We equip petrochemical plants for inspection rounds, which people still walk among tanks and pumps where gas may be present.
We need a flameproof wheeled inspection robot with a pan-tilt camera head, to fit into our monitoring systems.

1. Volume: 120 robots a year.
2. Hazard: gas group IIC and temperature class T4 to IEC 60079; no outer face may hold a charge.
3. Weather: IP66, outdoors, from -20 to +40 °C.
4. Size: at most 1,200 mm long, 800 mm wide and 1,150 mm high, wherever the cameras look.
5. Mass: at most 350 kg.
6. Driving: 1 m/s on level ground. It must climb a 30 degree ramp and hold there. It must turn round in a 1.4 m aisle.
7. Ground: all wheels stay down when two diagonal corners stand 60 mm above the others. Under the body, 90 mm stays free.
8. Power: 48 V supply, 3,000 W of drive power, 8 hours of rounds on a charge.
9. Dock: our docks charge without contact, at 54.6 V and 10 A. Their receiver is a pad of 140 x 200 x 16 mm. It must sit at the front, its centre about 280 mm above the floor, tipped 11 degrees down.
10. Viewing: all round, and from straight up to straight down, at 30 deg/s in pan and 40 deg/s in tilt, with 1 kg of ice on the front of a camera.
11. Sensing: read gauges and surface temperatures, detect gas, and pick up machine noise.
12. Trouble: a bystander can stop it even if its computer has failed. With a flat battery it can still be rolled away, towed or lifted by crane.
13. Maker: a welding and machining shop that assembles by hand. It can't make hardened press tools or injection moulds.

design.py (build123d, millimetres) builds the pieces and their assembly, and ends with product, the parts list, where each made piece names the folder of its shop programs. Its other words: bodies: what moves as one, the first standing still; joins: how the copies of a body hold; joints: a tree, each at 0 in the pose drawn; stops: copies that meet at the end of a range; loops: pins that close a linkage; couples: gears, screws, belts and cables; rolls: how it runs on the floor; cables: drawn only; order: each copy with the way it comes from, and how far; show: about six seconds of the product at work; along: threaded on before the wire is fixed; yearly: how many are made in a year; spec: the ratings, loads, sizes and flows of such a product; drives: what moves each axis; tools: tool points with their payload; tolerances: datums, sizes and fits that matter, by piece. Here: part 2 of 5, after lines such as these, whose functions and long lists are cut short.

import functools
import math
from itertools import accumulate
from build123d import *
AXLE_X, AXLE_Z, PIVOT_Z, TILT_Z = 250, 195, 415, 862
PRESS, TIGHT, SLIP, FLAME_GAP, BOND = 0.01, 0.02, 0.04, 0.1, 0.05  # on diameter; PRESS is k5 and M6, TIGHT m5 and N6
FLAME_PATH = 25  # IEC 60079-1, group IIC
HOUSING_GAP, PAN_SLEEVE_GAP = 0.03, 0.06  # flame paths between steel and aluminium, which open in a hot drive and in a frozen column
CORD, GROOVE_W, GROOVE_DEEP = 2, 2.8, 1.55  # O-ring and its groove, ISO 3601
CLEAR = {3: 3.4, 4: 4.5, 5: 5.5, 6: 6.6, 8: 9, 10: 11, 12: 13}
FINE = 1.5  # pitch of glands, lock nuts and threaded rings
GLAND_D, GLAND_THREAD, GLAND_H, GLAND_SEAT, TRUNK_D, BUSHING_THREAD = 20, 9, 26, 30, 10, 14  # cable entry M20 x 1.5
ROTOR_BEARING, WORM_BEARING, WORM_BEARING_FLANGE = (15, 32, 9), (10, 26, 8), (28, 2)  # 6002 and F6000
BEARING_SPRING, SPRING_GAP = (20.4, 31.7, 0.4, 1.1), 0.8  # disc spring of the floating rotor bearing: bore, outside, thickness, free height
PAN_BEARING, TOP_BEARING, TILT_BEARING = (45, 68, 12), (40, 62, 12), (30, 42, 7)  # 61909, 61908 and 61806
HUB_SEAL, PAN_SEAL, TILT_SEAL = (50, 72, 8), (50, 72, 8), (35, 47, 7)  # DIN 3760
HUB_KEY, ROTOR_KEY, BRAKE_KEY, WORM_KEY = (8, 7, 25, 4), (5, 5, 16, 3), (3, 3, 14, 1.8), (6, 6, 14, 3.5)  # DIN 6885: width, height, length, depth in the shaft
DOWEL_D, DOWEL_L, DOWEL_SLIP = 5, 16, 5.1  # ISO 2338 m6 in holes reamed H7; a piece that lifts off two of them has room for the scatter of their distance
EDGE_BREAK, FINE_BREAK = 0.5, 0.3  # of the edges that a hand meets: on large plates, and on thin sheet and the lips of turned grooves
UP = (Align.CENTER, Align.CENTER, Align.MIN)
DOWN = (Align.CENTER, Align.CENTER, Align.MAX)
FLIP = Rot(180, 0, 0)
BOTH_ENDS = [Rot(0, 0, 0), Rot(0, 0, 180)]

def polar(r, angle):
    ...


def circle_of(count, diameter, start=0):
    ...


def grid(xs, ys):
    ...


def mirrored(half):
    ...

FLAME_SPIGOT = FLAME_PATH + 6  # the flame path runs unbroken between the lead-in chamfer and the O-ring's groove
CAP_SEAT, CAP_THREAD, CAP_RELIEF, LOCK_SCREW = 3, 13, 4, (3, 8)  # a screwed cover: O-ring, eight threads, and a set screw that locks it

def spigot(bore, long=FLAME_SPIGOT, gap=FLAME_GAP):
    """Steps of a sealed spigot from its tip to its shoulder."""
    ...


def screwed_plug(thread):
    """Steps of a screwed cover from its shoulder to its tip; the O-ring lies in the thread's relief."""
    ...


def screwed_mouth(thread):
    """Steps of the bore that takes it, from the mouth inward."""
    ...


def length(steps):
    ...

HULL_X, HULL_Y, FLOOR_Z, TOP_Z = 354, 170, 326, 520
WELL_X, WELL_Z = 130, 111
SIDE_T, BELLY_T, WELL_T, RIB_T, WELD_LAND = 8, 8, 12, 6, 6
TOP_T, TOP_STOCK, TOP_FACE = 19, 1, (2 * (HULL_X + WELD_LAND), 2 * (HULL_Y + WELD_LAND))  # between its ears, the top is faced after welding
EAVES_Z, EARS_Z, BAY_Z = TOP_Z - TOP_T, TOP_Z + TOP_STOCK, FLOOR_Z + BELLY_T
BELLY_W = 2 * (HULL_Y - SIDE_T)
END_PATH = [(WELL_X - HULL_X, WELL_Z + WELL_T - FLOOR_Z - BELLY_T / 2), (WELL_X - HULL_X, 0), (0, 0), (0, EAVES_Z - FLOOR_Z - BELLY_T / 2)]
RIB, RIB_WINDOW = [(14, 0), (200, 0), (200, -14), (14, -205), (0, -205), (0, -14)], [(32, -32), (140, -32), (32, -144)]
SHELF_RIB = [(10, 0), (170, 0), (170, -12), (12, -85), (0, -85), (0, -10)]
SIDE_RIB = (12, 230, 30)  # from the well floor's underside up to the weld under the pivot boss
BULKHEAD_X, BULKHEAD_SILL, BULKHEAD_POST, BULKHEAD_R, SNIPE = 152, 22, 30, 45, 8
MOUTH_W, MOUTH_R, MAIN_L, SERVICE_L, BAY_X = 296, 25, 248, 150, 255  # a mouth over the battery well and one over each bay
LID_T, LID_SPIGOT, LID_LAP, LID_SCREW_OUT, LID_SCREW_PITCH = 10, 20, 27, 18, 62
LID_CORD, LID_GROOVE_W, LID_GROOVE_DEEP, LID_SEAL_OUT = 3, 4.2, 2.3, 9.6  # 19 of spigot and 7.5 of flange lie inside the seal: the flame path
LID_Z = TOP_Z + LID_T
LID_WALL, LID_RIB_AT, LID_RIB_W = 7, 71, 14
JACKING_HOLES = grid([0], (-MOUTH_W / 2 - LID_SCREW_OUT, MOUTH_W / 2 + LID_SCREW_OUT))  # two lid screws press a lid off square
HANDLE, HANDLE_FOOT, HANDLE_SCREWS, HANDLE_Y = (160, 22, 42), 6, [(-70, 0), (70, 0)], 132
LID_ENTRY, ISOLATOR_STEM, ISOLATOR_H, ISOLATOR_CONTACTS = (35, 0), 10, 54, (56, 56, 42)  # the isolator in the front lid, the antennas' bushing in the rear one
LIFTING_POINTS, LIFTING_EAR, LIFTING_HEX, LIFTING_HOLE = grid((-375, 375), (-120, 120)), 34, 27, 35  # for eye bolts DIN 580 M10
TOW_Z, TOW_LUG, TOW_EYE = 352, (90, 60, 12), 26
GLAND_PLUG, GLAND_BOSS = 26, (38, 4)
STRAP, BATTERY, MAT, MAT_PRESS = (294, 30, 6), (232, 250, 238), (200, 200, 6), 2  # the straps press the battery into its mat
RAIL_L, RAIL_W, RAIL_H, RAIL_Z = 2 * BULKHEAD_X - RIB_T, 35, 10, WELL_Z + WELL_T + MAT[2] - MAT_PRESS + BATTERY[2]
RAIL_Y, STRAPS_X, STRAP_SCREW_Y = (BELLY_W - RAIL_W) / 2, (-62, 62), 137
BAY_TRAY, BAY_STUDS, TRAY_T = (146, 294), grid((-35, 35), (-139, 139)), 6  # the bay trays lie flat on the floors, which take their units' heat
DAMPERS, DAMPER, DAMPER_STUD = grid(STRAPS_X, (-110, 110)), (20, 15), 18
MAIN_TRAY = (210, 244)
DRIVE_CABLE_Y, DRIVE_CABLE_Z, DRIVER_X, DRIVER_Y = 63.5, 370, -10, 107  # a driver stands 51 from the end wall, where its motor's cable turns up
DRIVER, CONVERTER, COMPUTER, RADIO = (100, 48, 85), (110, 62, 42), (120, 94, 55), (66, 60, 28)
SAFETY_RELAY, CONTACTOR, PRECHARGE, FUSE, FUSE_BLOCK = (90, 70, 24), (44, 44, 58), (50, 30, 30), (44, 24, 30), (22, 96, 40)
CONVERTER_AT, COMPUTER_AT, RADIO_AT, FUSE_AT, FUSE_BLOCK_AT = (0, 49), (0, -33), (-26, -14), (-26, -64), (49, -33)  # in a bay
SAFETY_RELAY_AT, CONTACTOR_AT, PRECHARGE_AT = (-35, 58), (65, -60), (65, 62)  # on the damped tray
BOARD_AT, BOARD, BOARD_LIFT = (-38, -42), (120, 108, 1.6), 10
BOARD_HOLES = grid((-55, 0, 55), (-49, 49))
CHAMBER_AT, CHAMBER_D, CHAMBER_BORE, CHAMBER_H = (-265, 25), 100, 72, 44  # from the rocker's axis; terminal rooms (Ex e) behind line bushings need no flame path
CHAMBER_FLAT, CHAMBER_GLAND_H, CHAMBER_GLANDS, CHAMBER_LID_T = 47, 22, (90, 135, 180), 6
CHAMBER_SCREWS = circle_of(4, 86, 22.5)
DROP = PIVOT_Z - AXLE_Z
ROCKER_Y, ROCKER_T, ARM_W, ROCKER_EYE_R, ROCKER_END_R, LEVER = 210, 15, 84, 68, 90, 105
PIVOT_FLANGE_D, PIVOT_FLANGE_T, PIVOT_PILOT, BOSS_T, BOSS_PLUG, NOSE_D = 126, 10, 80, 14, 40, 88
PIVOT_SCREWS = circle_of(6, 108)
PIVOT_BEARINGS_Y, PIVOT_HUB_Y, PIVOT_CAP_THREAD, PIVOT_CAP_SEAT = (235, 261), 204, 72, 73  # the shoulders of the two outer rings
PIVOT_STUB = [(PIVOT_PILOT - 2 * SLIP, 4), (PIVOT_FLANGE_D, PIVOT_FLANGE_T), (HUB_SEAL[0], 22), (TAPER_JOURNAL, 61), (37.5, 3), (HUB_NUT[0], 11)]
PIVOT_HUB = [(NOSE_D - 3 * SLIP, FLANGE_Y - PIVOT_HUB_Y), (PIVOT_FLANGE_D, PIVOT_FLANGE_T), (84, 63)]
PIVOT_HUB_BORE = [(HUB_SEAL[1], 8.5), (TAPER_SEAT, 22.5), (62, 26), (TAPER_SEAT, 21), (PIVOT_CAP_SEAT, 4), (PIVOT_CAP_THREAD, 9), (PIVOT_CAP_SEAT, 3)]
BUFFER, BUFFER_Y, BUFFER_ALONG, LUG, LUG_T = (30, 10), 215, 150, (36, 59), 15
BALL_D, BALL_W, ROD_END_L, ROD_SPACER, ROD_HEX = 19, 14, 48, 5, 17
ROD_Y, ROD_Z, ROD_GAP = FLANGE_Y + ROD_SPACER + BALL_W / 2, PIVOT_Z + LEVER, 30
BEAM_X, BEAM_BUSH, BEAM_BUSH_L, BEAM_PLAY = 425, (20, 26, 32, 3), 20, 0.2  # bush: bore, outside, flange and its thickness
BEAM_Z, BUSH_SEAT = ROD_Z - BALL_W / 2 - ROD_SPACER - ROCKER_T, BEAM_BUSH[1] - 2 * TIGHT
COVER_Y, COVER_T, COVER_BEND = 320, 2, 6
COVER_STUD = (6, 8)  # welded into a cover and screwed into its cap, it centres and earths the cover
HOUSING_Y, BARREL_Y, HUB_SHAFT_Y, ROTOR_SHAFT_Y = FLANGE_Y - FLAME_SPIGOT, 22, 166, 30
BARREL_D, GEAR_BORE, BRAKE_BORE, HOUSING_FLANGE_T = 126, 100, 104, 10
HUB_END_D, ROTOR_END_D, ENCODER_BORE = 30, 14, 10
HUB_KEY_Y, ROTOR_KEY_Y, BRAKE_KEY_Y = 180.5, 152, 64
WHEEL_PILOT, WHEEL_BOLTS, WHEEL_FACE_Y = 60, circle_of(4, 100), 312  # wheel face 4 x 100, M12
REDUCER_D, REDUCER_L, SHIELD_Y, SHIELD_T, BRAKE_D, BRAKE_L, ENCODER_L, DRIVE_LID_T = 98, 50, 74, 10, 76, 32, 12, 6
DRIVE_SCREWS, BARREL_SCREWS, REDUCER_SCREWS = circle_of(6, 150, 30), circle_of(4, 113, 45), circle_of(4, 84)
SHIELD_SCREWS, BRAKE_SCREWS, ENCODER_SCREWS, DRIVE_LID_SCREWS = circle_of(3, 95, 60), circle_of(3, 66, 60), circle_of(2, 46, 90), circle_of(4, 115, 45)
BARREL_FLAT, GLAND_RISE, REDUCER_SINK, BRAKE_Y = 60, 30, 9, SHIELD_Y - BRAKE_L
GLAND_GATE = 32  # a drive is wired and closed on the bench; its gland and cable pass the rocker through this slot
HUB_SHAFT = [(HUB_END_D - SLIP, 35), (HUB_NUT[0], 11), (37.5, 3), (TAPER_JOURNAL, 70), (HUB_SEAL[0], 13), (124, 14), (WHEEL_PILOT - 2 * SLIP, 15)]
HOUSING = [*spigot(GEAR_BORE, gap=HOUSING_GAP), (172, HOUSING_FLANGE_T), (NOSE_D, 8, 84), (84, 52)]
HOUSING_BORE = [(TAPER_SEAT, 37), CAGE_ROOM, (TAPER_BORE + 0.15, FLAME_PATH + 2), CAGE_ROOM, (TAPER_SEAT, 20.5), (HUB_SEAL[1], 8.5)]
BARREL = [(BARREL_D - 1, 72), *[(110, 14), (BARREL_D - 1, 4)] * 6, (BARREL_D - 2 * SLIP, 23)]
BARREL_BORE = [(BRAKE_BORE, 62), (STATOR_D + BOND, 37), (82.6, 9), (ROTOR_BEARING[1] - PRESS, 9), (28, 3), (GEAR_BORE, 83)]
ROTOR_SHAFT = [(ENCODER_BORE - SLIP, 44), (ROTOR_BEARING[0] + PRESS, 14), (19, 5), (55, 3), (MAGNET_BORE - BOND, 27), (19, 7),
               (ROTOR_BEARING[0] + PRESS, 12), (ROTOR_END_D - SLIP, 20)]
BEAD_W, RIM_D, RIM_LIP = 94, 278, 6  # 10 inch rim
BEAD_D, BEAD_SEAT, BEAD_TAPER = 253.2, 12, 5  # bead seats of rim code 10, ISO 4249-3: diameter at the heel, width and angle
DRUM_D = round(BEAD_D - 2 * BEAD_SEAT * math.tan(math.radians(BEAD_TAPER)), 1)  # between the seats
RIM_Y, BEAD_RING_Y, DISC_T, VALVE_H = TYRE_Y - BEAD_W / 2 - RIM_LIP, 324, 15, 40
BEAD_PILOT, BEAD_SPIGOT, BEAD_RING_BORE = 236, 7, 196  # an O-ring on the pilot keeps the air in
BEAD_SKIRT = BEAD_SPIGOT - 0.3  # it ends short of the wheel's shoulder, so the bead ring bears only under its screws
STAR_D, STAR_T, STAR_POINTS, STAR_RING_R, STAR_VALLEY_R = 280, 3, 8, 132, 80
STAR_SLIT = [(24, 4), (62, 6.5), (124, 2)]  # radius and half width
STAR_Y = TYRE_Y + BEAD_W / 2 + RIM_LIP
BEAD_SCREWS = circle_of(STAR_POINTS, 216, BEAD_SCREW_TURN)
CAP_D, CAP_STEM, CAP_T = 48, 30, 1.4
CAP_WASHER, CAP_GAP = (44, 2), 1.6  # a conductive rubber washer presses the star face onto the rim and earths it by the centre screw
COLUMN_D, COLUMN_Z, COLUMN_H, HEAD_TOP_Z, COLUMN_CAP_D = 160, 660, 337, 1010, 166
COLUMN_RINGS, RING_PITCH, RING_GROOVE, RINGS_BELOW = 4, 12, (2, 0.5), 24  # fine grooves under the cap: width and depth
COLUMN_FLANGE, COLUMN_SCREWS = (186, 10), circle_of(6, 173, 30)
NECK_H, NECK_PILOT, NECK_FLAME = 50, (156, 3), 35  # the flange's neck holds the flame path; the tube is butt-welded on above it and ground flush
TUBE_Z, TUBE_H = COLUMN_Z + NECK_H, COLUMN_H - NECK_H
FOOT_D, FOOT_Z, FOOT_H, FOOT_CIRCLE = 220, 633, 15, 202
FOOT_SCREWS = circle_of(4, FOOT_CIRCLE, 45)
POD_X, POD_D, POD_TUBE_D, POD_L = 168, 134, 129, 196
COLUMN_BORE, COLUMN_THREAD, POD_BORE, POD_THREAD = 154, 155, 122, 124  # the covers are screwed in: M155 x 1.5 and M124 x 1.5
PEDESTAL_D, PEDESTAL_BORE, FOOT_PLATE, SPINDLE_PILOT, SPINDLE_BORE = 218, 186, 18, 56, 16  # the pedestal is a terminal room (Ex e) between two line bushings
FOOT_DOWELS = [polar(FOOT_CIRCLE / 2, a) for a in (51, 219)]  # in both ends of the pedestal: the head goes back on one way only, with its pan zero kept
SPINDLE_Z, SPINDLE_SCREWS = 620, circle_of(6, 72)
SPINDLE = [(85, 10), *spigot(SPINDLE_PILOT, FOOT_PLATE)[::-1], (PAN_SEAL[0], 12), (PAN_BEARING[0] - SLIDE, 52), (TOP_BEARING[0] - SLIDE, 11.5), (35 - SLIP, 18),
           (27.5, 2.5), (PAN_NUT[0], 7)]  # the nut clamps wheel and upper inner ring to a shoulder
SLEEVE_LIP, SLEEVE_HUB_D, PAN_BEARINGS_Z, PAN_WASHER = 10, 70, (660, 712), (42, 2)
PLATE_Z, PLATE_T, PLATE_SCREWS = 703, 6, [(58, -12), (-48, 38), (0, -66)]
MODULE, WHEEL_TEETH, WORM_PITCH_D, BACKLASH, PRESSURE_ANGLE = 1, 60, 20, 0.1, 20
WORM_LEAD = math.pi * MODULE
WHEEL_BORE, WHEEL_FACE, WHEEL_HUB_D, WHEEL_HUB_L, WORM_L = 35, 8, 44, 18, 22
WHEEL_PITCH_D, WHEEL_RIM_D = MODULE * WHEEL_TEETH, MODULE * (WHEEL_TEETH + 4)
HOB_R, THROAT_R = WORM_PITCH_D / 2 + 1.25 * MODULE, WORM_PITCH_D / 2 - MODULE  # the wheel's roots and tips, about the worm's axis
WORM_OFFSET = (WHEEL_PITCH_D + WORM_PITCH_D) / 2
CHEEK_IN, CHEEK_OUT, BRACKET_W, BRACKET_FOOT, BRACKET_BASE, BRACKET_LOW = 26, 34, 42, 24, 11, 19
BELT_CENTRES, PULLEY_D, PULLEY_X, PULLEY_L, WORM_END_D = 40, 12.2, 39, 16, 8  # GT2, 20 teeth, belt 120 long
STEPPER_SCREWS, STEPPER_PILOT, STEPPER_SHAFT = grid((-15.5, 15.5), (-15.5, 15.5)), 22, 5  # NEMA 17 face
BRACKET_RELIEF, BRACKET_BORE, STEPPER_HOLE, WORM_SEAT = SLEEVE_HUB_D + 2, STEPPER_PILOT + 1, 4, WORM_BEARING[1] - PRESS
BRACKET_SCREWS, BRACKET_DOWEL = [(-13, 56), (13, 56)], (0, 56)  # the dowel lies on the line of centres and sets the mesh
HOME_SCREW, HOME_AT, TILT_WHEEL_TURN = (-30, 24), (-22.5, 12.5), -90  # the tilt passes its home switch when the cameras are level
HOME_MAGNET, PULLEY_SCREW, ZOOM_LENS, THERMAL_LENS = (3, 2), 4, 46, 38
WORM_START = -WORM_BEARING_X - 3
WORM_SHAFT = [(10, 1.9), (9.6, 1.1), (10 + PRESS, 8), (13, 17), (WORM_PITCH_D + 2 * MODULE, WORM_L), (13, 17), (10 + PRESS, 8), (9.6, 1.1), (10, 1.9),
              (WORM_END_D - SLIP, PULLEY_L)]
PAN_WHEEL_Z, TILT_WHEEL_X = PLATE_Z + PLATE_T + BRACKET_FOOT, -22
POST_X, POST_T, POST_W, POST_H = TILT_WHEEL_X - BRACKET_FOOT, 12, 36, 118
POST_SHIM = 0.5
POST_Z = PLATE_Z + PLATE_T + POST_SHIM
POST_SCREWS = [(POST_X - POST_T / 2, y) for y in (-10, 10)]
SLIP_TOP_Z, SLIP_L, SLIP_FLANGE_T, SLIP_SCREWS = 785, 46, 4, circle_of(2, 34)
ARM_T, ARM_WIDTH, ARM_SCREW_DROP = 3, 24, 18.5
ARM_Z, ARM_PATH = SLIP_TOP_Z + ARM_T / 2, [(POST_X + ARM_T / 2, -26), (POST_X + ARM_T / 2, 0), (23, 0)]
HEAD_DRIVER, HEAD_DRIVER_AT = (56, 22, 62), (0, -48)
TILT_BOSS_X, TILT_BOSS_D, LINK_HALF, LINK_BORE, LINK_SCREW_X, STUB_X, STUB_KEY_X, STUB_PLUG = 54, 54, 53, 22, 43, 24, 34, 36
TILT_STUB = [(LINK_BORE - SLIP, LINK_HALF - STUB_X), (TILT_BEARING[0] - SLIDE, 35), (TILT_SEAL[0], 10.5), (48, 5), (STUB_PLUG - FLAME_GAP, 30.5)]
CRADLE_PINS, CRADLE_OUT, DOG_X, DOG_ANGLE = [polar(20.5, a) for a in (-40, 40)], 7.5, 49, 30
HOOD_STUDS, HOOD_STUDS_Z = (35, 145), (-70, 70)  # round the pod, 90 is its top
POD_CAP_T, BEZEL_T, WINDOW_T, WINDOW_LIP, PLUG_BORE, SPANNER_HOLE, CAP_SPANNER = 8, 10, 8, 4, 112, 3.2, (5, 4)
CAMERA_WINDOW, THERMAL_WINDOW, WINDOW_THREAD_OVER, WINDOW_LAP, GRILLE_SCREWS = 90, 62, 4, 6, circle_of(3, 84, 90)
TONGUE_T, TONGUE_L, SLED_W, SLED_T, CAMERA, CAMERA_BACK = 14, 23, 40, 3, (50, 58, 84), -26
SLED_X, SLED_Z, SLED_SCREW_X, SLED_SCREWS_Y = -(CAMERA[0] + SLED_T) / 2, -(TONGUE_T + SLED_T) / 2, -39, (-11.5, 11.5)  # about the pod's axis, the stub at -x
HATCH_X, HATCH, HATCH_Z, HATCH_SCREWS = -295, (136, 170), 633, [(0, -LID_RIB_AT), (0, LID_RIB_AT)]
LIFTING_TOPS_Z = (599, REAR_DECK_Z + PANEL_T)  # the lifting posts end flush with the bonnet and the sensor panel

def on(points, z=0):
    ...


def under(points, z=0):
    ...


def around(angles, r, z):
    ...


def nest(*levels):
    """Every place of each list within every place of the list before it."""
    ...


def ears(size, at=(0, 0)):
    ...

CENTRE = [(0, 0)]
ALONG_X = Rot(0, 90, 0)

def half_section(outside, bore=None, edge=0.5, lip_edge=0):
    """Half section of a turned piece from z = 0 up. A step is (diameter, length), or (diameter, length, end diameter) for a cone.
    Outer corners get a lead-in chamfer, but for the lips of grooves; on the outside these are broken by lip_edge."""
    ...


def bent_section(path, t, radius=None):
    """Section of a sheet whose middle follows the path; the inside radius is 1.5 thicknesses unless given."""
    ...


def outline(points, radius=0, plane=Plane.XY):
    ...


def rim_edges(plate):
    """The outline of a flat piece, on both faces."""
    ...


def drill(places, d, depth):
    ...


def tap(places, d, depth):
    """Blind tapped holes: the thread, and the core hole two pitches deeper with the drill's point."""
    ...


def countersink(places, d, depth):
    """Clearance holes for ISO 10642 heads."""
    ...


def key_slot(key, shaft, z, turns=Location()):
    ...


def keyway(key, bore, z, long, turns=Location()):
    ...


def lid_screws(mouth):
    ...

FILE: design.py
# ================================================================ hull
def make_hull_side():
    """About the rocker's axis."""
    x, well, floor, keel = HULL_X + WELD_LAND, WELL_X + WELD_LAND, FLOOR_Z - WELD_LAND - PIVOT_Z, WELL_Z - WELD_LAND - PIVOT_Z
    half = [(well, keel), (well, floor), (x, floor), (x, EAVES_Z - PIVOT_Z)]
    with BuildPart() as side:
        with BuildSketch() as plate:
            Polygon(*half, *[(-a, b) for a, b in reversed(half)], align=None)
            fillet([v for v in plate.vertices() if v.Y < 0], 16)
        extrude(amount=SIDE_T)
        chamfer([e for e in rim_edges(side.part) if e.center().Y < EAVES_Z - PIVOT_Z - 1], EDGE_BREAK)  # the top edge lies in a seam
        drill(under(CENTRE), BOSS_PLUG + 0.5, SIDE_T)
        drill(under([CHAMBER_AT]), GLAND_PLUG + 0.3, SIDE_T)
    return side.part


def make_hull_end():
    """One wall of the battery well, the floor of a bay and its end wall."""
    middle = FLOOR_Z + BELLY_T / 2
    with BuildPart() as end:
        extrude(bent_section(END_PATH, BELLY_T), BELLY_W / 2, both=True)
        drill([Pos(BELLY_T / 2, s * DRIVER_Y, DRIVE_CABLE_Z - middle) * ALONG_X for s in (-1, 1)], GLAND_PLUG, BELLY_T)
    return end.part


GLAND_BOSS_STEPS = [(GLAND_PLUG - 0.2, BELLY_T), GLAND_BOSS]


def make_gland_boss():
    """Gives an entry in the hull's wall, a gland's or a line bushing's, 12 of thread: eight turns."""
    with BuildPart() as boss:
        revolve(half_section(GLAND_BOSS_STEPS), Axis.Z)
        drill(under(CENTRE), GLAND_D, length(GLAND_BOSS_STEPS))
    return boss.part


def make_well_floor():
    with BuildPart() as floor:
        Box(2 * WELL_X, BELLY_W, WELL_T, align=UP)
        chamfer(floor.edges().filter_by(Axis.Y).group_by(Axis.Z)[0], EDGE_BREAK)  # the other edges lie in seams
    return floor.part


def make_hull_rib():
    """Braces a wall of the well against the floor of its bay, between the two drives."""
    with BuildPart() as rib:
        extrude(outline(RIB), RIB_T)
        extrude(outline(RIB_WINDOW, 18), RIB_T, mode=Mode.SUBTRACT)
    return rib.part


def make_side_rib():
    """Stands upright on the outside of the battery well's side and halves its span."""
    with BuildPart() as rib:
        Box(*SIDE_RIB, align=UP)
        chamfer(rib.edges().group_by(Axis.Z)[-1], EDGE_BREAK)
    return rib.part


def make_shelf_rib():
    with BuildPart() as rib:
        extrude(outline(SHELF_RIB), RIB_T)
    return rib.part


def make_bulkhead():
    """Ties a cross bar of the top to the floor and stiffens both sides; the cables pass through its two gaps."""
    half, high = BELLY_W / 2, EAVES_Z - BAY_Z
    with BuildPart() as bulkhead:
        with BuildSketch() as plate:
            Rectangle(BELLY_W, high, align=(Align.CENTER, Align.MIN))
            chamfer(plate.vertices(), SNIPE)
            gap = half - RAIL_W - BULKHEAD_POST / 2
            with Locations(*grid([s * (BULKHEAD_POST + gap) / 2 for s in (-1, 1)], [BULKHEAD_SILL])):
                RectangleRounded(gap, 2 * high, BULKHEAD_R, align=(Align.CENTER, Align.MIN), mode=Mode.SUBTRACT)
        extrude(amount=RIB_T)
    return bulkhead.part


MOUTHS = [(0, MAIN_L), (BAY_X, SERVICE_L), (-BAY_X, SERVICE_L)]
LID_SCREWS = [(middle + x, y) for middle, mouth in MOUTHS for x, y in lid_screws(mouth)]


def make_hull_top():
    with BuildPart() as top:
        with BuildSketch():
            RectangleRounded(*TOP_FACE, 6)
            for x, y in LIFTING_POINTS[2:]:
                SlotCenterPoint((0, y), (x, y), LIFTING_EAR)
        extrude(amount=TOP_T + TOP_STOCK)
        with Locations((0, 0, TOP_T)):
            Box(*TOP_FACE, TOP_STOCK, align=UP, mode=Mode.SUBTRACT)
        drill(under(LIFTING_POINTS), CLEAR[12], TOP_T + TOP_STOCK)
        for x, mouth in MOUTHS:
            with BuildSketch(Plane((x, 0, 0))):
                RectangleRounded(mouth, MOUTH_W, MOUTH_R)
            extrude(amount=TOP_T, mode=Mode.SUBTRACT)
            with BuildSketch(Plane((x, 0, TOP_T))):
                for out, mode in ((LID_SEAL_OUT + LID_GROOVE_W / 2, Mode.ADD), (LID_SEAL_OUT - LID_GROOVE_W / 2, Mode.SUBTRACT)):
                    RectangleRounded(mouth + 2 * out, MOUTH_W + 2 * out, MOUTH_R + out, mode=mode)
            extrude(amount=-LID_GROOVE_DEEP, mode=Mode.SUBTRACT)
        tap(on(LID_SCREWS, TOP_T), 8, 12)
    return top.part


LID_CELL, PEDESTAL_SINK = 2 * LID_RIB_AT - LID_RIB_W, 2


def edge_cells(side):
    """Middle and width of the two cells between a lid's ribs and its spigot's wall."""
    near, far = LID_RIB_AT + LID_RIB_W / 2, side / 2 - LID_WALL
    return [(s * (near + far) / 2, far - near) for s in (-1, 1)]


# x, y, length, width and depth; the middle cells keep the thickness of an entry's thread
MAIN_POCKETS = [(x, y, long, wide, 25 if x and y else 23 if x or y else LID_SPIGOT - PEDESTAL_SINK)
                for x, long in ((0, LID_CELL), *edge_cells(MAIN_L)) for y, wide in ((0, LID_CELL), *edge_cells(MOUTH_W))]
SERVICE_POCKETS = [(0, y, SERVICE_L - 2 * LID_WALL, wide, 25 if y else LID_SPIGOT) for y, wide in ((0, LID_CELL), *edge_cells(MOUTH_W))]
MAIN_HANDLES, SERVICE_HANDLE = on(grid([0], (-HANDLE_Y, HANDLE_Y)), LID_T), Pos(Z=LID_T) * Rot(0, 0, 90)


def lid_blank(mouth, pockets, handles):
    """Flange above z = 0, spigot below, ribbed by pockets. It is steel like the hull, so its flame gap is the same hot and cold."""
    with BuildPart(mode=Mode.PRIVATE) as lid:
        with BuildSketch():
            RectangleRounded(mouth + 2 * LID_LAP, MOUTH_W + 2 * LID_LAP, MOUTH_R + LID_LAP)
        extrude(amount=LID_T)
        with BuildSketch():
            RectangleRounded(mouth - FLAME_GAP, MOUTH_W - FLAME_GAP, MOUTH_R - FLAME_GAP / 2)
        extrude(amount=-LID_SPIGOT)
        chamfer(lid.edges().group_by(Axis.Z)[0], 1)
        for x, y, long, wide, deep in pockets:
            with BuildSketch(Plane((x, y, -LID_SPIGOT))):
                RectangleRounded(long, wide, MOUTH_R - LID_WALL)
            extrude(amount=deep, mode=Mode.SUBTRACT)
        drill(under(lid_screws(mouth)), CLEAR[8], LID_T)
        drill(under(JACKING_HOLES), 8, LID_T)
        tap(nest(handles, on(HANDLE_SCREWS)), 6, 10)
    return lid.part


def make_main_lid():
    with BuildPart() as lid:
        add(lid_blank(MAIN_L, MAIN_POCKETS, MAIN_HANDLES))
        drill(on(CENTRE, LID_T), PEDESTAL_D + FLAME_GAP, PEDESTAL_SINK)
        tap(on(FOOT_SCREWS, LID_T - PEDESTAL_SINK), 8, 12)
        drill(on(FOOT_DOWELS, LID_T - PEDESTAL_SINK), DOWEL_SLIP, DOWEL_L / 2 + 1)
        drill(on(CENTRE, LID_T), GLAND_D, LID_T + LID_SPIGOT)
    return lid.part


def make_service_lid():
    with BuildPart() as lid:
        add(lid_blank(SERVICE_L, SERVICE_POCKETS, SERVICE_HANDLE))
        drill(on([LID_ENTRY], LID_T), GLAND_D, LID_T)
        tap(nest(Pos(X=-HATCH_X - BAY_X), on(HATCH_SCREWS, LID_T)), 5, 10)
    return lid.part


def lifting_post(top):
    """Stands on an ear of the hull's top and brings an eye bolt's seat out through the shell."""
    with BuildPart(mode=Mode.PRIVATE) as post:
        with BuildSketch():
            RegularPolygon(LIFTING_HEX / 2, 6, major_radius=False)
        extrude(amount=top - EARS_Z)
        tap(under(CENTRE), 12, 24)
        tap(on(CENTRE, top - EARS_Z), 10, 20)
    return post.part


def make_front_lifting_post():
    return lifting_post(LIFTING_TOPS_Z[0])


def make_rear_lifting_post():
    return lifting_post(LIFTING_TOPS_Z[1])


def make_tow_lug():
    long, wide, thick = TOW_LUG
    with BuildPart() as lug:
        with BuildSketch() as plate:
            Rectangle(long, wide, align=(Align.MIN, Align.CENTER))
            fillet(plate.vertices().group_by(Axis.X)[-1], wide / 2 - 2)
        extrude(amount=thick)
        drill(under([(long - wide / 2, 0)]), TOW_EYE, thick)
    return lug.part


def make_terminal_chamber():
    seats = around(CHAMBER_GLANDS, CHAMBER_FLAT, CHAMBER_GLAND_H)
    with BuildPart() as chamber:
        revolve(half_section([(CHAMBER_D, CHAMBER_H)], [(CHAMBER_BORE, CHAMBER_H)]), Axis.Z)
        drill(nest(seats, FLIP), GLAND_SEAT, 5)
        drill(seats, GLAND_D, 15)
        tap(on(CHAMBER_SCREWS, CHAMBER_H), 5, 8)
    return chamber.part


def make_chamber_lid():
    with BuildPart() as lid:
        revolve(half_section([(CHAMBER_D, CHAMBER_LID_T), *spigot(CHAMBER_BORE, 8)[::-1]], [(0, CHAMBER_LID_T), (60, 8)]), Axis.Z)
        countersink(under([(x, -y) for x, y in CHAMBER_SCREWS]), 5, CHAMBER_LID_T)
    return lid.part


def make_tray_rail():
    """Stiffens a side between the bulkheads and takes the battery's straps."""
    with BuildPart() as rail:
        Box(RAIL_L, RAIL_W, RAIL_H, align=DOWN)
        drill(on(grid(STRAPS_X, [STRAP_SCREW_Y - RAIL_Y])), 6, RAIL_H)
    return rail.part


BAY_EARS = ears(CONVERTER, CONVERTER_AT) + ears(DRIVER, (DRIVER_X, -DRIVER_Y)) + ears(DRIVER, (DRIVER_X, DRIVER_Y))
REAR_UNITS = [(RADIO, RADIO_AT), (FUSE, FUSE_AT), (FUSE_BLOCK, FUSE_BLOCK_AT)]
REAR_EARS, FRONT_EARS = [p for unit in REAR_UNITS for p in ears(*unit)], ears(COMPUTER, COMPUTER_AT)


def make_bay_tray():
    """The same tray serves both bays."""
    with BuildPart() as tray:
        with BuildSketch():
            RectangleRounded(*BAY_TRAY, MOUTH_R - 1)
        extrude(amount=TRAY_T)
        countersink(under(BAY_STUDS), 5, TRAY_T)  # room for the studs' flanges
        drill(under(sorted({*BAY_EARS, *REAR_EARS, *FRONT_EARS})), 4, TRAY_T)
    return tray.part


def make_battery_strap():
    with BuildPart() as strap:
        with BuildSketch():
            RectangleRounded(*STRAP[:2], 4)
        extrude(amount=STRAP[2])
        drill(under(grid((-STRAP_SCREW_Y, STRAP_SCREW_Y), [0])), CLEAR[6], STRAP[2])
        drill(under([(y, 0) for _, y in DAMPERS[:2]]), 6, STRAP[2])
    return strap.part


TRAY_UNITS = [(SAFETY_RELAY, SAFETY_RELAY_AT), (CONTACTOR, CONTACTOR_AT), (PRECHARGE, PRECHARGE_AT)]
TRAY_EARS = [p for unit in TRAY_UNITS for p in ears(*unit)]


def make_computer_tray():
    with BuildPart() as tray:
        with BuildSketch():
            RectangleRounded(*MAIN_TRAY, 16)
        extrude(amount=TRAY_T)
        drill(under(DAMPERS), CLEAR[6], TRAY_T)
        drill(under(TRAY_EARS), 4, TRAY_T)
        drill(nest(Pos(*BOARD_AT), under(BOARD_HOLES)), 3, TRAY_T)
    return tray.part


def make_control_board():
    with BuildPart() as board:
        Box(*BOARD, align=UP)
        drill(under(BOARD_HOLES), 3.2, BOARD[2])
    return board.part


# ================================================================ rockers and cross link
def make_pivot_boss():
    with BuildPart() as boss:
        revolve(half_section([(BOSS_PLUG, SIDE_T), (PIVOT_FLANGE_D + 14, BOSS_T)], [(0, SIDE_T + 5), (PIVOT_PILOT, BOSS_T - 5)]), Axis.Z)
        drill(under(PIVOT_SCREWS, SIDE_T), 8, BOSS_T)
    return boss.part


def make_pivot_stub():
    with BuildPart() as stub:
        revolve(half_section(PIVOT_STUB, [(18, length(PIVOT_STUB))], 1), Axis.Z)
        drill(under(PIVOT_SCREWS, PIVOT_STUB[0][1]), CLEAR[8], PIVOT_FLANGE_T)
    return stub.part


def make_pivot_hub():
    with BuildPart() as hub:
        revolve(half_section(PIVOT_HUB, PIVOT_HUB_BORE, 0.8), Axis.Z)
        drill(under(PIVOT_SCREWS, PIVOT_HUB[0][1]), CLEAR[8], PIVOT_FLANGE_T)
    return hub.part


PIVOT_CAP = [(NOSE_D, COVER_Y - COVER_T - PIVOT_HUB_Y - length(PIVOT_HUB)), (PIVOT_CAP_SEAT - FLAME_GAP - 2 * GROOVE_DEEP, 3), (PIVOT_CAP_THREAD, 9)]


def pivot_cap_blank():
    with BuildPart(mode=Mode.PRIVATE) as blank:
        revolve(half_section(PIVOT_CAP, [(0, 6), (62, length(PIVOT_CAP) - 6)], 1), Axis.Z)
    return blank.part


def make_pivot_cap():
    """Closes the pivot's grease room and carries the round cover."""
    with BuildPart() as cap:
        add(pivot_cap_blank())
        drill(under(CENTRE), *COVER_STUD)
    return cap.part


AXLES = [Pos(-AXLE_X, -DROP) * Rot(0, 0, 180 - GLAND_RISE), Pos(AXLE_X, -DROP) * Rot(0, 0, GLAND_RISE)]


def rocker_plate(seat):
    with BuildPart(mode=Mode.PRIVATE) as rocker:
        with BuildSketch() as plate:
            for x in (-AXLE_X, AXLE_X):
                SlotCenterPoint((x / 2, -DROP / 2), (x, -DROP), ARM_W)
                with Locations((x, -DROP)):
                    Circle(ROCKER_END_R)
            Circle(ROCKER_EYE_R)
            SlotCenterPoint((0, LEVER / 2), (0, LEVER), 40)
            eyes = plate.edges().filter_by(GeomType.CIRCLE).filter_by(lambda e: e.radius > ARM_W / 2).vertices()
            fillet([v for v in plate.edges().filter_by(GeomType.LINE).vertices() if v in eyes], 16)
        extrude(amount=ROCKER_T)
        drill(under(CENTRE), NOSE_D, ROCKER_T)
        drill(nest(AXLES, FLIP), seat, ROCKER_T)
        with Locations(*AXLES):
            Box(ROCKER_END_R, GLAND_GATE, ROCKER_T, align=(Align.MIN, Align.CENTER, Align.MIN), mode=Mode.SUBTRACT)
        drill(under(PIVOT_SCREWS), 8, ROCKER_T)
        drill(nest(AXLES, under(DRIVE_SCREWS)) + under([(0, LEVER)]), 10, ROCKER_T)
    return rocker.part


def make_rocker():
    with BuildPart() as rocker:
        add(rocker_plate(BARREL_D))
        chamfer(rim_edges(rocker.part), EDGE_BREAK)
    return rocker.part


def make_stop_lug():
    """About the buffer's stud."""
    with BuildPart() as lug:
        with BuildSketch() as plate:
            with Locations((0, HULL_Y - BUFFER_Y)):
                Rectangle(*LUG, align=(Align.CENTER, Align.MIN))
            fillet(plate.vertices().group_by(Axis.Y)[-1], 10)
        extrude(amount=LUG_T)
        drill(under(CENTRE), 6, LUG_T)
    return lug.part


def make_tie_rod():
    long = BEAM_X - 2 * ROD_GAP
    with BuildPart() as rod:
        with BuildSketch():
            RegularPolygon(ROD_HEX / 2, 6, major_radius=False)
        extrude(amount=long)
        tap(under(CENTRE) + on(CENTRE, long), 10, 25)
    return rod.part


def make_balance_beam():
    with BuildPart() as beam:
        extrude(outline([(-28, 0), (-15, -ROD_Y - 16), (15, -ROD_Y - 16), (28, 0), (15, ROD_Y + 16), (-15, ROD_Y + 16)], 12), ROCKER_T)
        drill(under(CENTRE), BUSH_SEAT, ROCKER_T)
        drill(under(grid([0], (-ROD_Y, ROD_Y))), 10, ROCKER_T)
    return beam.part


def make_beam_bracket():
    with BuildPart() as bracket:
        with BuildSketch() as plate:
            Polygon(*mirrored([(HULL_X - BEAM_X, -55), (22, -20)]), align=None)
            fillet(plate.vertices().group_by(Axis.X)[-1], 12)
        extrude(amount=ROCKER_T)
        drill(under(CENTRE), 10, ROCKER_T)
    return bracket.part


BEAM_PIN = [(BEAM_BUSH[0] - 0.06, BEAM_BUSH_L + BEAM_PLAY), (BEAM_BUSH[2], 4.8)]


def make_beam_pin():
    with BuildPart() as pin:
        revolve(half_section(BEAM_PIN, [(10.5, length(BEAM_PIN))]), Axis.Z)
    return pin.part


# ================================================================ hub drive module
def make_hub_housing():
    with BuildPart() as housing:
        revolve(half_section(HOUSING, HOUSING_BORE, 0.8), Axis.Z)
        drill(under(DRIVE_SCREWS, FLAME_SPIGOT), CLEAR[10], HOUSING_FLANGE_T)
        drill(under(BARREL_SCREWS, FLAME_SPIGOT), CLEAR[6], HOUSING_FLANGE_T)
        tap(under(REDUCER_SCREWS), 6, 12)
    return housing.part


HUB_SCALLOPS, HUB_SCALLOP_D = circle_of(4, 160, 45), 70  # let a driver reach the barrel's screws


def make_hub_shaft():
    face, flange = WHEEL_FACE_Y - HUB_SHAFT_Y, HUB_SHAFT[-2][1]
    with BuildPart() as shaft:
        revolve(half_section(HUB_SHAFT, edge=1), Axis.Z)
        drill(on(HUB_SCALLOPS, face), HUB_SCALLOP_D, flange)
        drill(on(WHEEL_BOLTS, face), 12, flange)
        tap(on(CENTRE, length(HUB_SHAFT)), 8, 16)
        key_slot(HUB_KEY, HUB_END_D, HUB_KEY_Y - HUB_SHAFT_Y, BOTH_ENDS)
    return shaft.part


BARREL_GLAND = around([0], BARREL_FLAT, DRIVE_CABLE_Y - BARREL_Y)

def make_motor_barrel():
    with BuildPart() as barrel:
        revolve(half_section(BARREL, BARREL_BORE, lip_edge=FINE_BREAK), Axis.Z)
        tap(on(BARREL_SCREWS, length(BARREL)), 6, 13)
        tap(under(DRIVE_LID_SCREWS), 5, 11)
        tap(under(SHIELD_SCREWS, BARREL_BORE[0][1]), 4, 8)
        drill(nest(BARREL_GLAND, FLIP), GLAND_SEAT, 5)
        drill(BARREL_GLAND, GLAND_D, 15)
    return barrel.part


def make_rotor_shaft():
    with BuildPart() as shaft:
        revolve(half_section(ROTOR_SHAFT), Axis.Z)
        key_slot(ROTOR_KEY, ROTOR_END_D, ROTOR_KEY_Y - ROTOR_SHAFT_Y)
        key_slot(BRAKE_KEY, ENCODER_BORE, BRAKE_KEY_Y - ROTOR_SHAFT_Y)
    return shaft.part


LEAD_NOTCH_R, LEAD_NOTCH_W = 38, 14  # for the motor's leads


def make_end_shield():
    """The rotor's rear bearing floats in it, on a disc spring; its back is the brake's friction face."""
    seat = ROTOR_BEARING[2] + SPRING_GAP
    with BuildPart() as shield:
        revolve(half_section([(BRAKE_BORE - 2 * SLIP, SHIELD_T), (44, 4)], [(19, SHIELD_T + 4 - seat), (ROTOR_BEARING[1] + SLIP / 2, seat)]), Axis.Z)
        drill(under(SHIELD_SCREWS), CLEAR[4], SHIELD_T)
        drill(under(BRAKE_SCREWS), 4, SHIELD_T)
        with BuildSketch():
            SlotCenterPoint((BRAKE_BORE / 2, 0), (LEAD_NOTCH_R, 0), LEAD_NOTCH_W)
        extrude(amount=SHIELD_T, mode=Mode.SUBTRACT)
    return shield.part


def make_drive_lid():
    with BuildPart() as lid:
        revolve(half_section([(BARREL_D - 1, DRIVE_LID_T), *spigot(BRAKE_BORE)[::-1]], [(0, DRIVE_LID_T), (95, FLAME_SPIGOT)], 0.8), Axis.Z)
        drill(under(DRIVE_LID_SCREWS), CLEAR[5], DRIVE_LID_T)
    return lid.part


# ================================================================ wheel
WHEEL = [(RIM_D, RIM_LIP), (BEAD_D, BEAD_SEAT, DRUM_D), (DRUM_D, BEAD_RING_Y - BEAD_SPIGOT - RIM_Y - RIM_LIP - BEAD_SEAT), *spigot(BEAD_PILOT, BEAD_SPIGOT)[::-1],
         (BEAD_RING_BORE - 1, WHEEL_FACE_Y + DISC_T - BEAD_RING_Y)]
WHEEL_INSIDE = [(DRUM_D - 12, WHEEL_FACE_Y - RIM_Y), (WHEEL_PILOT, DISC_T)]


def make_wheel():
    with BuildPart() as wheel:
        revolve(half_section(WHEEL, WHEEL_INSIDE, 1), Axis.Z)
        drill(under(WHEEL_BOLTS, WHEEL_FACE_Y - RIM_Y), CLEAR[12], DISC_T)
        drill(under(BEAD_SCREWS, WHEEL_FACE_Y - RIM_Y), 6, DISC_T)
        drill(around([0], DRUM_D / 2, VALVE_H), 8, 10)
    return wheel.part


def make_bead_ring():
    """The loose outer flange of the rim, which lets the tyre on."""
    high = STAR_Y - BEAD_RING_Y
    with BuildPart() as ring:
        revolve(half_section([(DRUM_D, BEAD_SKIRT + high - RIM_LIP - BEAD_SEAT), (DRUM_D, BEAD_SEAT, BEAD_D), (RIM_D, RIM_LIP)],
                             [(BEAD_PILOT, BEAD_SKIRT), (BEAD_RING_BORE, RIM_LIP), (BEAD_D - 14, high - RIM_LIP)], 1), Axis.Z)
        drill(under(BEAD_SCREWS, BEAD_SKIRT), CLEAR[6], RIM_LIP)
    return ring.part


def make_star_face():
    """Wheel trim over the wheel bolts: eight split points within a narrow ring."""
    step = 360 / STAR_POINTS
    with BuildPart() as star:
        with BuildSketch(mode=Mode.PRIVATE) as window:
            with BuildLine():
                rim = CenterArc((0, 0), STAR_RING_R, 2, step - 4)
                Polyline(rim @ 1, polar(STAR_VALLEY_R, step / 2), rim @ 0)
            make_face()
            fillet(window.vertices(), 2)
            add(outline(mirrored(STAR_SLIT), 1.9))
        with BuildSketch():
            Circle(STAR_D / 2)
            Circle(CAP_STEM / 2 + 0.15, mode=Mode.SUBTRACT)
            with PolarLocations(0, STAR_POINTS):
                add(window.sketch, mode=Mode.SUBTRACT)
        extrude(amount=STAR_T)
    return star.part


CENTRE_CAP = [(CAP_STEM, STAR_Y + STAR_T + CAP_GAP - WHEEL_FACE_Y - DISC_T), (CAP_D, CAP_T)]
CENTRE_CAP_SEAT = 14


def make_centre_cap():
    with BuildPart() as cap:
        revolve(half_section(CENTRE_CAP, [(CLEAR[8], CENTRE_CAP_SEAT), (15, length(CENTRE_CAP) - CENTRE_CAP_SEAT)]), Axis.Z)
    return cap.part


# ================================================================ head
PEDESTAL_Z, PEDESTAL_SEAL = LID_Z - PEDESTAL_SINK, (182, CORD)


def make_pedestal():
    high = FOOT_Z - PEDESTAL_Z
    with BuildPart() as pedestal:
        revolve(half_section([(PEDESTAL_D, high)], [(PEDESTAL_SEAL[0] + 2 * CORD, GROOVE_DEEP), (PEDESTAL_SEAL[0] - 2, 10), (PEDESTAL_BORE, high - GROOVE_DEEP - 10)], 0.3), Axis.Z)
        drill(under(FOOT_SCREWS), CLEAR[8], high)
        drill(under(FOOT_DOWELS) + on(FOOT_DOWELS, high), DOWEL_D, DOWEL_L / 2)
    return pedestal.part


FOOT_SPIGOT = 8


def make_head_foot():
    top = FOOT_SPIGOT + FOOT_H
    with BuildPart() as foot:
        revolve(half_section([*spigot(PEDESTAL_BORE, FOOT_SPIGOT), (FOOT_D, FOOT_H - 2), (FOOT_D, 2, FOOT_D - 4)],
                             [(PEDESTAL_BORE - 12, top - FOOT_PLATE), (SPINDLE_PILOT, FOOT_PLATE)], 0.8), Axis.Z)
        drill(on(FOOT_SCREWS, top), CLEAR[8], FOOT_H)
        drill(under(FOOT_DOWELS, FOOT_SPIGOT), DOWEL_SLIP, DOWEL_L / 2 + 1)
        tap(under(SPINDLE_SCREWS, top - FOOT_PLATE), 6, 12)
    return foot.part


def spindle_blank():
    bore = [(GLAND_D - FINE, BUSHING_THREAD + 8), (SPINDLE_BORE - 2, length(SPINDLE) - BUSHING_THREAD - 20), (SPINDLE_BORE, 12)]
    with BuildPart(mode=Mode.PRIVATE) as blank:
        revolve(half_section(SPINDLE, bore), Axis.Z)
    return blank.part


def make_pan_spindle():
    """A line bushing in its foot closes the head's flameproof room."""
    with BuildPart() as spindle:
        add(spindle_blank())
        drill(under(CENTRE), GLAND_D, BUSHING_THREAD + 3)
        drill(under(SPINDLE_SCREWS), CLEAR[6], SPINDLE[0][1])
        key_slot(WORM_KEY, WHEEL_BORE, PAN_WHEEL_Z - SPINDLE_Z)
    return spindle.part


def make_pan_sleeve():
    """The column's floor, which turns round the spindle."""
    with BuildPart() as sleeve:
        revolve(half_section([(COLUMN_FLANGE[0], SLEEVE_LIP), *spigot(COLUMN_BORE, gap=PAN_SLEEVE_GAP)[::-1], (COLUMN_BORE - 6, PLATE_Z - COLUMN_Z - FLAME_SPIGOT),
                              (SLEEVE_HUB_D - SLIP, 17), (SLEEVE_HUB_D - SLIP, 4, SLEEVE_HUB_D - 4)],
                             [(PAN_SEAL[1], 8.5), (PAN_BEARING[1] - PRESS, 13.5), (63, 1), (PAN_BEARING[0] + FLAME_GAP, 38), (57, 1), (TOP_BEARING[1] - PRESS, TOP_BEARING[2])]), Axis.Z)
        tap(on(PLATE_SCREWS, SLEEVE_LIP + PLATE_Z - COLUMN_Z), 5, 12)
        drill(under(COLUMN_SCREWS), 6, SLEEVE_LIP)
    return sleeve.part


def make_motor_plate():
    with BuildPart() as plate:
        Cylinder(COLUMN_BORE / 2 - 3, PLATE_T, align=UP)
        drill(under(CENTRE), SLEEVE_HUB_D, PLATE_T)
        drill(under(PLATE_SCREWS), CLEAR[5], PLATE_T)
        drill(under(ears(HEAD_DRIVER, HEAD_DRIVER_AT) + BRACKET_SCREWS), 4, PLATE_T)
        drill(under([BRACKET_DOWEL]), DOWEL_D, PLATE_T)
        countersink(under(POST_SCREWS), 5, PLATE_T)
    return plate.part


ARM_SCREWS = [Pos(POST_X, y, ARM_Z - ARM_SCREW_DROP) * ALONG_X for y in (-6, 6)]


def make_tilt_post():
    """Stands on its shim on the motor plate and carries the tilt drive; its inner face is x = 0."""
    with BuildPart() as post:
        Box(POST_T, POST_W, POST_H, align=(Align.MAX, Align.CENTER, Align.MIN))
        tap(nest(Pos(-POST_X, 0), under(POST_SCREWS)), 5, 12)
        drill([Pos(0, x, TILT_Z - y - POST_Z) * ALONG_X for x, y in BRACKET_SCREWS], 4, POST_T)
        drill([Pos(Z=TILT_Z - BRACKET_DOWEL[1] - POST_Z) * ALONG_X], DOWEL_D, POST_T)
        drill(nest(Pos(-POST_X, 0, -POST_Z), ARM_SCREWS), CLEAR[3], POST_T)
    return post.part


def make_post_shim():
    with BuildPart() as shim:
        Box(POST_T, POST_W, POST_SHIM, align=(Align.MAX, Align.CENTER, Align.MIN))
        drill(nest(Pos(-POST_X, 0), under(POST_SCREWS)), CLEAR[5], POST_SHIM)
    return shim.part


def make_slip_ring_arm():
    with BuildPart() as arm:
        extrude(bent_section(ARM_PATH, ARM_T), ARM_WIDTH / 2, both=True)
        drill(on(CENTRE, ARM_T / 2), 11, ARM_T)
        drill(on(SLIP_SCREWS, ARM_T / 2) + nest(Pos(ARM_T, 0, -ARM_Z), ARM_SCREWS), 3, ARM_T)
    return arm.part


WORM_AXIS = Pos(0, WORM_OFFSET, 0) * ALONG_X
STEPPER_AXIS = Pos(0, WORM_OFFSET, BELT_CENTRES) * ALONG_X


def make_worm_bracket():
    """About the middle of the worm wheel: two cheeks for the worm's bearings, the taller one also for the stepper."""
    floor, top = BRACKET_BASE - BRACKET_FOOT, BELT_CENTRES + BRACKET_W / 2
    with BuildPart() as bracket:
        with BuildSketch(Plane.XZ.offset(-WORM_OFFSET)) as fork:
            Polygon((-CHEEK_OUT, -BRACKET_FOOT), (CHEEK_OUT, -BRACKET_FOOT), (CHEEK_OUT, top), (CHEEK_IN, top), (CHEEK_IN, floor), (-CHEEK_IN, floor),
                    (-CHEEK_IN, BRACKET_LOW), (-CHEEK_OUT, BRACKET_LOW), align=None)
            fillet(fork.vertices().group_by(Axis.Y)[1], 9)
        extrude(amount=BRACKET_W / 2, both=True)
        drill(under(CENTRE, -BRACKET_FOOT), BRACKET_RELIEF, BRACKET_FOOT - WHEEL_HUB_L / 2 + 1)
        drill([WORM_AXIS * Pos(Z=CHEEK_OUT)], WORM_SEAT, 2 * CHEEK_OUT)
        drill([STEPPER_AXIS * Pos(Z=CHEEK_OUT)], BRACKET_BORE, CHEEK_OUT - CHEEK_IN)
        drill(nest(STEPPER_AXIS, on(STEPPER_SCREWS, CHEEK_OUT)), STEPPER_HOLE, CHEEK_OUT - CHEEK_IN)  # the stepper shifts in its holes to tension the belt
        drill(under(BRACKET_SCREWS, -BRACKET_FOOT), CLEAR[4], BRACKET_BASE)
        drill(under([BRACKET_DOWEL], -BRACKET_FOOT), DOWEL_D, BRACKET_BASE)
        tap(on([HOME_SCREW], BRACKET_LOW), 3, 6)
    return bracket.part


WORM_ROOT_GAP = WORM_LEAD / 2 - 2.5 * MODULE * math.tan(math.radians(PRESSURE_ANGLE))
SET_FLAT = 0.5  # depth of the flats under the pulleys' set screws


def shaft_flat(d, z):
    with Locations((d / 2 - SET_FLAT, 0, z)):
        Box(1, d, PULLEY_L, align=(Align.MIN, Align.CENTER, Align.MIN), mode=Mode.SUBTRACT)


def worm_blank():
    with BuildPart(mode=Mode.PRIVATE) as blank:
        revolve(half_section(WORM_SHAFT).moved(Pos(Z=WORM_START) * Rot(0, 0, 100)), Axis.Z)
    return blank.part


def make_worm():
    """Single start, right hand, hardened; a gap lies toward +x at its middle, z = 0."""
    root, turns = WORM_PITCH_D / 2 - 1.25 * MODULE, math.ceil(WORM_L / 2 / WORM_LEAD)
    flare = 2.5 * MODULE * math.tan(math.radians(PRESSURE_ANGLE))
    gap = outline(mirrored([(root, WORM_ROOT_GAP / 2), (root + 2.5 * MODULE, WORM_ROOT_GAP / 2 + flare)]), plane=Plane.XZ)
    groove = Solid.sweep(gap, Edge.make_helix(WORM_LEAD, WORM_LEAD, root), is_frenet=True)
    with BuildPart() as worm:
        add(worm_blank())
        for k in range(-turns, turns):
            add(groove.moved(Pos(Z=k * WORM_LEAD)), mode=Mode.SUBTRACT)
        shaft_flat(WORM_END_D, PULLEY_X + 1)
    return worm.part


def tooth_gap(z):
    """The involute gap, about +x, that the worm's thread rolls out at that height over the wheel's middle."""
    pitch, r, rise, flank = WHEEL_PITCH_D / 2, WORM_PITCH_D / 2, WORM_LEAD / 2 / math.pi, math.tan(math.radians(PRESSURE_ANGLE))
    out, root, rim = math.hypot(r, z), WORM_OFFSET - math.sqrt(HOB_R ** 2 - z ** 2), WHEEL_RIM_D / 2 + 0.2
    half = WORM_LEAD / 4 + BACKLASH / 2 - (out - r) * flank
    involute = lambda angle: math.tan(angle) - angle

    def point(s, radius):
        pressure = math.atan(flank * r / out + s * rise * z / out ** 2)
        opening = half / pitch + involute(math.acos(pitch * math.cos(pressure) / radius)) - involute(pressure)
        return (*polar(radius, math.degrees(rise * math.atan(z / r) / pitch + s * opening)), z)

    up, down = ([point(s, radius) for radius in (root, (root + rim) / 2, rim)[::-s]] for s in (-1, 1))
    return Wire([Edge.make_three_point_arc(*up), Edge.make_line(up[-1], down[0]), Edge.make_three_point_arc(*down), Edge.make_line(down[-1], up[0])])


def worm_wheel_blank():
    collar = (WHEEL_HUB_D, (WHEEL_HUB_L - WHEEL_FACE) / 2)
    with BuildPart(mode=Mode.PRIVATE) as blank:
        revolve(half_section([collar, (WHEEL_RIM_D, WHEEL_FACE), collar], [(WHEEL_BORE, WHEEL_HUB_L)]).moved(Pos(Z=-WHEEL_HUB_L / 2)), Axis.Z)
    return blank.part


def make_worm_wheel():
    """Throated: its teeth wrap the worm and meet it along a line. One tooth alone bears 300 MPa at 8 N m and 365 at 12; the bronze takes 400."""
    gap = Solid.make_loft([tooth_gap(k * (WHEEL_FACE + 1) / 6) for k in range(-3, 4)])
    with BuildPart() as wheel:
        add(worm_wheel_blank())
        Torus(WORM_OFFSET, THROAT_R, mode=Mode.SUBTRACT)
        add(PolarLocations(0, WHEEL_TEETH, 180 / WHEEL_TEETH) * gap, mode=Mode.SUBTRACT, clean=False)
        keyway(WORM_KEY, WHEEL_BORE, -WHEEL_HUB_L / 2, WHEEL_HUB_L)
        drill(on([HOME_AT], WHEEL_FACE / 2), HOME_MAGNET[0] + 2 * BOND, HOME_MAGNET[1])
    return wheel.part


def make_column():
    wide, deep = RING_GROOVE
    rings = [(COLUMN_D, RING_PITCH - wide), (COLUMN_D - 2 * deep, wide)] * COLUMN_RINGS
    mouth, socket = screwed_mouth(COLUMN_THREAD), (NECK_PILOT[0] + 0.2, NECK_PILOT[1])
    with BuildPart() as column:
        revolve(half_section([(COLUMN_D, TUBE_H - length(rings[1:]) - RINGS_BELOW), *rings[1:], (COLUMN_D, RINGS_BELOW)],
                             [socket, (COLUMN_BORE - 1, TUBE_H - length([socket, *mouth])), *mouth[::-1]], lip_edge=FINE_BREAK).moved(Rot(0, 0, 90)), Axis.Z)
        drill(around((0, 180), COLUMN_D / 2, TILT_Z - TUBE_Z), TILT_BOSS_D, 20)
    return column.part


COLUMN_NECK = [(COLUMN_D, NECK_H - COLUMN_FLANGE[1]), NECK_PILOT]


def make_column_flange():
    """Its seating face and flame path are turned on the welded column, which then stands on them while its tilt bores are bored."""
    high, outside = COLUMN_FLANGE[1], [COLUMN_FLANGE, *COLUMN_NECK]
    with BuildPart() as flange:
        revolve(half_section(outside, [(COLUMN_BORE, NECK_FLAME), (COLUMN_BORE - 1, length(outside) - NECK_FLAME)]), Axis.Z)
        drill(under(COLUMN_SCREWS), CLEAR[6], high)
    return flange.part


COLUMN_CAP_T = HEAD_TOP_Z - COLUMN_Z - COLUMN_H
COLUMN_LOCK, POD_LOCK = (0, -(COLUMN_D + COLUMN_THREAD + 1) / 4), (0, -(POD_TUBE_D + POD_THREAD + 1) / 4)  # over the tube's end face


def make_column_cap():
    """From its top face, z = 0, down into the column."""
    plug = screwed_plug(COLUMN_THREAD)
    with BuildPart() as cap:
        revolve(half_section([(COLUMN_CAP_D - 3, 1.5, COLUMN_CAP_D), (COLUMN_CAP_D, COLUMN_CAP_T - 1.5), *plug],
                             [(0, POD_CAP_T), (COLUMN_THREAD - 13, COLUMN_CAP_T + length(plug) - POD_CAP_T)], 0.8), Axis.Z)
        drill(under(circle_of(2, COLUMN_THREAD - 8)), *CAP_SPANNER)
        drill(under([COLUMN_LOCK]), LOCK_SCREW[0], COLUMN_CAP_T)
    return cap.part


TILT_BOSS_BORE = [(TILT_BEARING[0] + FLAME_GAP, FLAME_PATH + 1), (39, 1), (TILT_BEARING[1] - PRESS, 8), (TILT_SEAL[1], 7.5)]


def make_tilt_boss():
    with BuildPart() as boss:
        revolve(half_section([(TILT_BOSS_D - FLAME_GAP, COLUMN_D / 2 - TILT_BOSS_X), (64, 16.5)], TILT_BOSS_BORE), Axis.Z)
        drill(under(CRADLE_PINS), DOWEL_D, DOWEL_L - CRADLE_OUT + 1)
    return boss.part


STUB_FLAT, STUB_FLAT_W, STUB_BORE = 1.5, 7, 11
STUB_OUTLET, STUB_OUTLET_X = 8, -50  # the camera's lead leaves the bore through the tongue, beside the sled
STUB_SCREWS = [Pos(x, TONGUE_T / 2, POD_X + SLED_SCREW_X - STUB_X) * Rot(-90, 0, 0) for x in SLED_SCREWS_Y]


def make_tilt_stub():
    with BuildPart() as stub:
        revolve(half_section(TILT_STUB, [(STUB_BORE, length(TILT_STUB))], 0.8), Axis.Z)
        with Locations((STUB_FLAT - LINK_BORE / 2, 0, LINK_SCREW_X - STUB_X)):
            Box(5, LINK_BORE, STUB_FLAT_W, align=(Align.MAX, Align.CENTER, Align.CENTER), mode=Mode.SUBTRACT)
        key_slot(WORM_KEY, LINK_BORE, STUB_KEY_X - STUB_X)
        with Locations(*nest(BOTH_ENDS, Pos(0, TONGUE_T / 2, length(TILT_STUB)))):
            Box(STUB_PLUG, STUB_PLUG, TONGUE_L, align=(Align.CENTER, Align.MIN, Align.MAX), mode=Mode.SUBTRACT)
        drill(STUB_SCREWS, 4, TONGUE_T)
        drill([Pos(0, TONGUE_T / 2, POD_X + STUB_OUTLET_X - STUB_X) * Rot(-90, 0, 0)], STUB_OUTLET, TONGUE_T)
    return stub.part


LINK_WHEEL, LINK_COLLAR = LINK_HALF + TILT_WHEEL_X, (40, 6)
LINK_WINDOW_X, LINK_WINDOW_D = 6, 17  # the cameras' leads leave here
DOGS = [p for s in (-1, 1) for p in around([180 + s * DOG_ANGLE], LINK_BORE / 2, s * DOG_X)]


def make_tilt_link():
    """Joins the two stubs by one keyway and carries the tilt wheel."""
    d, shoulder = WHEEL_BORE - SLIP, LINK_WHEEL - WHEEL_HUB_L / 2
    with BuildPart() as link:
        revolve(half_section([(d, shoulder - LINK_COLLAR[1]), LINK_COLLAR, (d, WHEEL_HUB_L), (33, 1.6), (d, 2 * LINK_HALF - shoulder - WHEEL_HUB_L - 1.6)],
                             [(LINK_BORE, 2 * LINK_HALF)]), Axis.Z)
        key_slot(WORM_KEY, WHEEL_BORE, LINK_WHEEL, Rot(0, 0, TILT_WHEEL_TURN))
        keyway(WORM_KEY, LINK_BORE, 0, 2 * LINK_HALF)
        drill(around([180], 20, LINK_HALF + LINK_WINDOW_X), LINK_WINDOW_D, 20)
        for s in (-1, 1):
            drill(around([180], 20, LINK_HALF + s * LINK_SCREW_X), 6, 20)
        drill(nest(Pos(Z=LINK_HALF), DOGS, Pos(Z=8)), DOWEL_D, 10)
    return link.part


POD_STUDS = [p for z in HOOD_STUDS_Z for p in around(HOOD_STUDS, POD_TUBE_D / 2, z)]


def make_pod_tube():
    """About the tilt axis; the same tube serves both sides, turned end for end."""
    mouth = screwed_mouth(POD_THREAD)
    with BuildPart() as tube:
        revolve(half_section([(POD_TUBE_D, POD_L)], [*mouth, (POD_BORE, POD_L - 2 * length(mouth)), *mouth[::-1]]).moved(Pos(Z=-POD_L / 2)), Axis.Z)
        drill(around([180], POD_TUBE_D / 2, 0), STUB_PLUG, 15)
    return tube.part


POD_PLUG, POD_SPANNER = screwed_plug(POD_THREAD), circle_of(2, POD_THREAD - 8)
BEZEL_H = length(POD_PLUG) + BEZEL_T
BEZEL_SKIRT = BEZEL_H - WINDOW_LIP - 2 * WINDOW_T


def make_pod_cap():
    with BuildPart() as cap:
        revolve(half_section([(POD_D - 3, 1.5, POD_D), (POD_D, POD_CAP_T - 1.5), *POD_PLUG], [(0, POD_CAP_T), (PLUG_BORE, length(POD_PLUG))], 0.8), Axis.Z)
        drill(under(POD_SPANNER), *CAP_SPANNER)
        drill(under([POD_LOCK]), LOCK_SCREW[0], POD_CAP_T)
    return cap.part


def bezel_blank(window):
    """From the thread's tip, z = 0, to the front; the window and its threaded ring go in from behind."""
    with BuildPart(mode=Mode.PRIVATE) as bezel:
        revolve(half_section([*POD_PLUG[::-1], (POD_D, BEZEL_T - 1.5), (POD_D, 1.5, POD_D - 3)],
                             [(PLUG_BORE, BEZEL_SKIRT), (window + WINDOW_THREAD_OVER, WINDOW_T - 1), (window + WINDOW_THREAD_OVER + 1, 3),
                              (window + 2, WINDOW_T - 2), (window - 2 * WINDOW_LAP, WINDOW_LIP)], 0.8), Axis.Z)
        drill(on(POD_SPANNER, BEZEL_H), *CAP_SPANNER)
        drill(on([POD_LOCK], BEZEL_H), LOCK_SCREW[0], BEZEL_T)
    return bezel.part
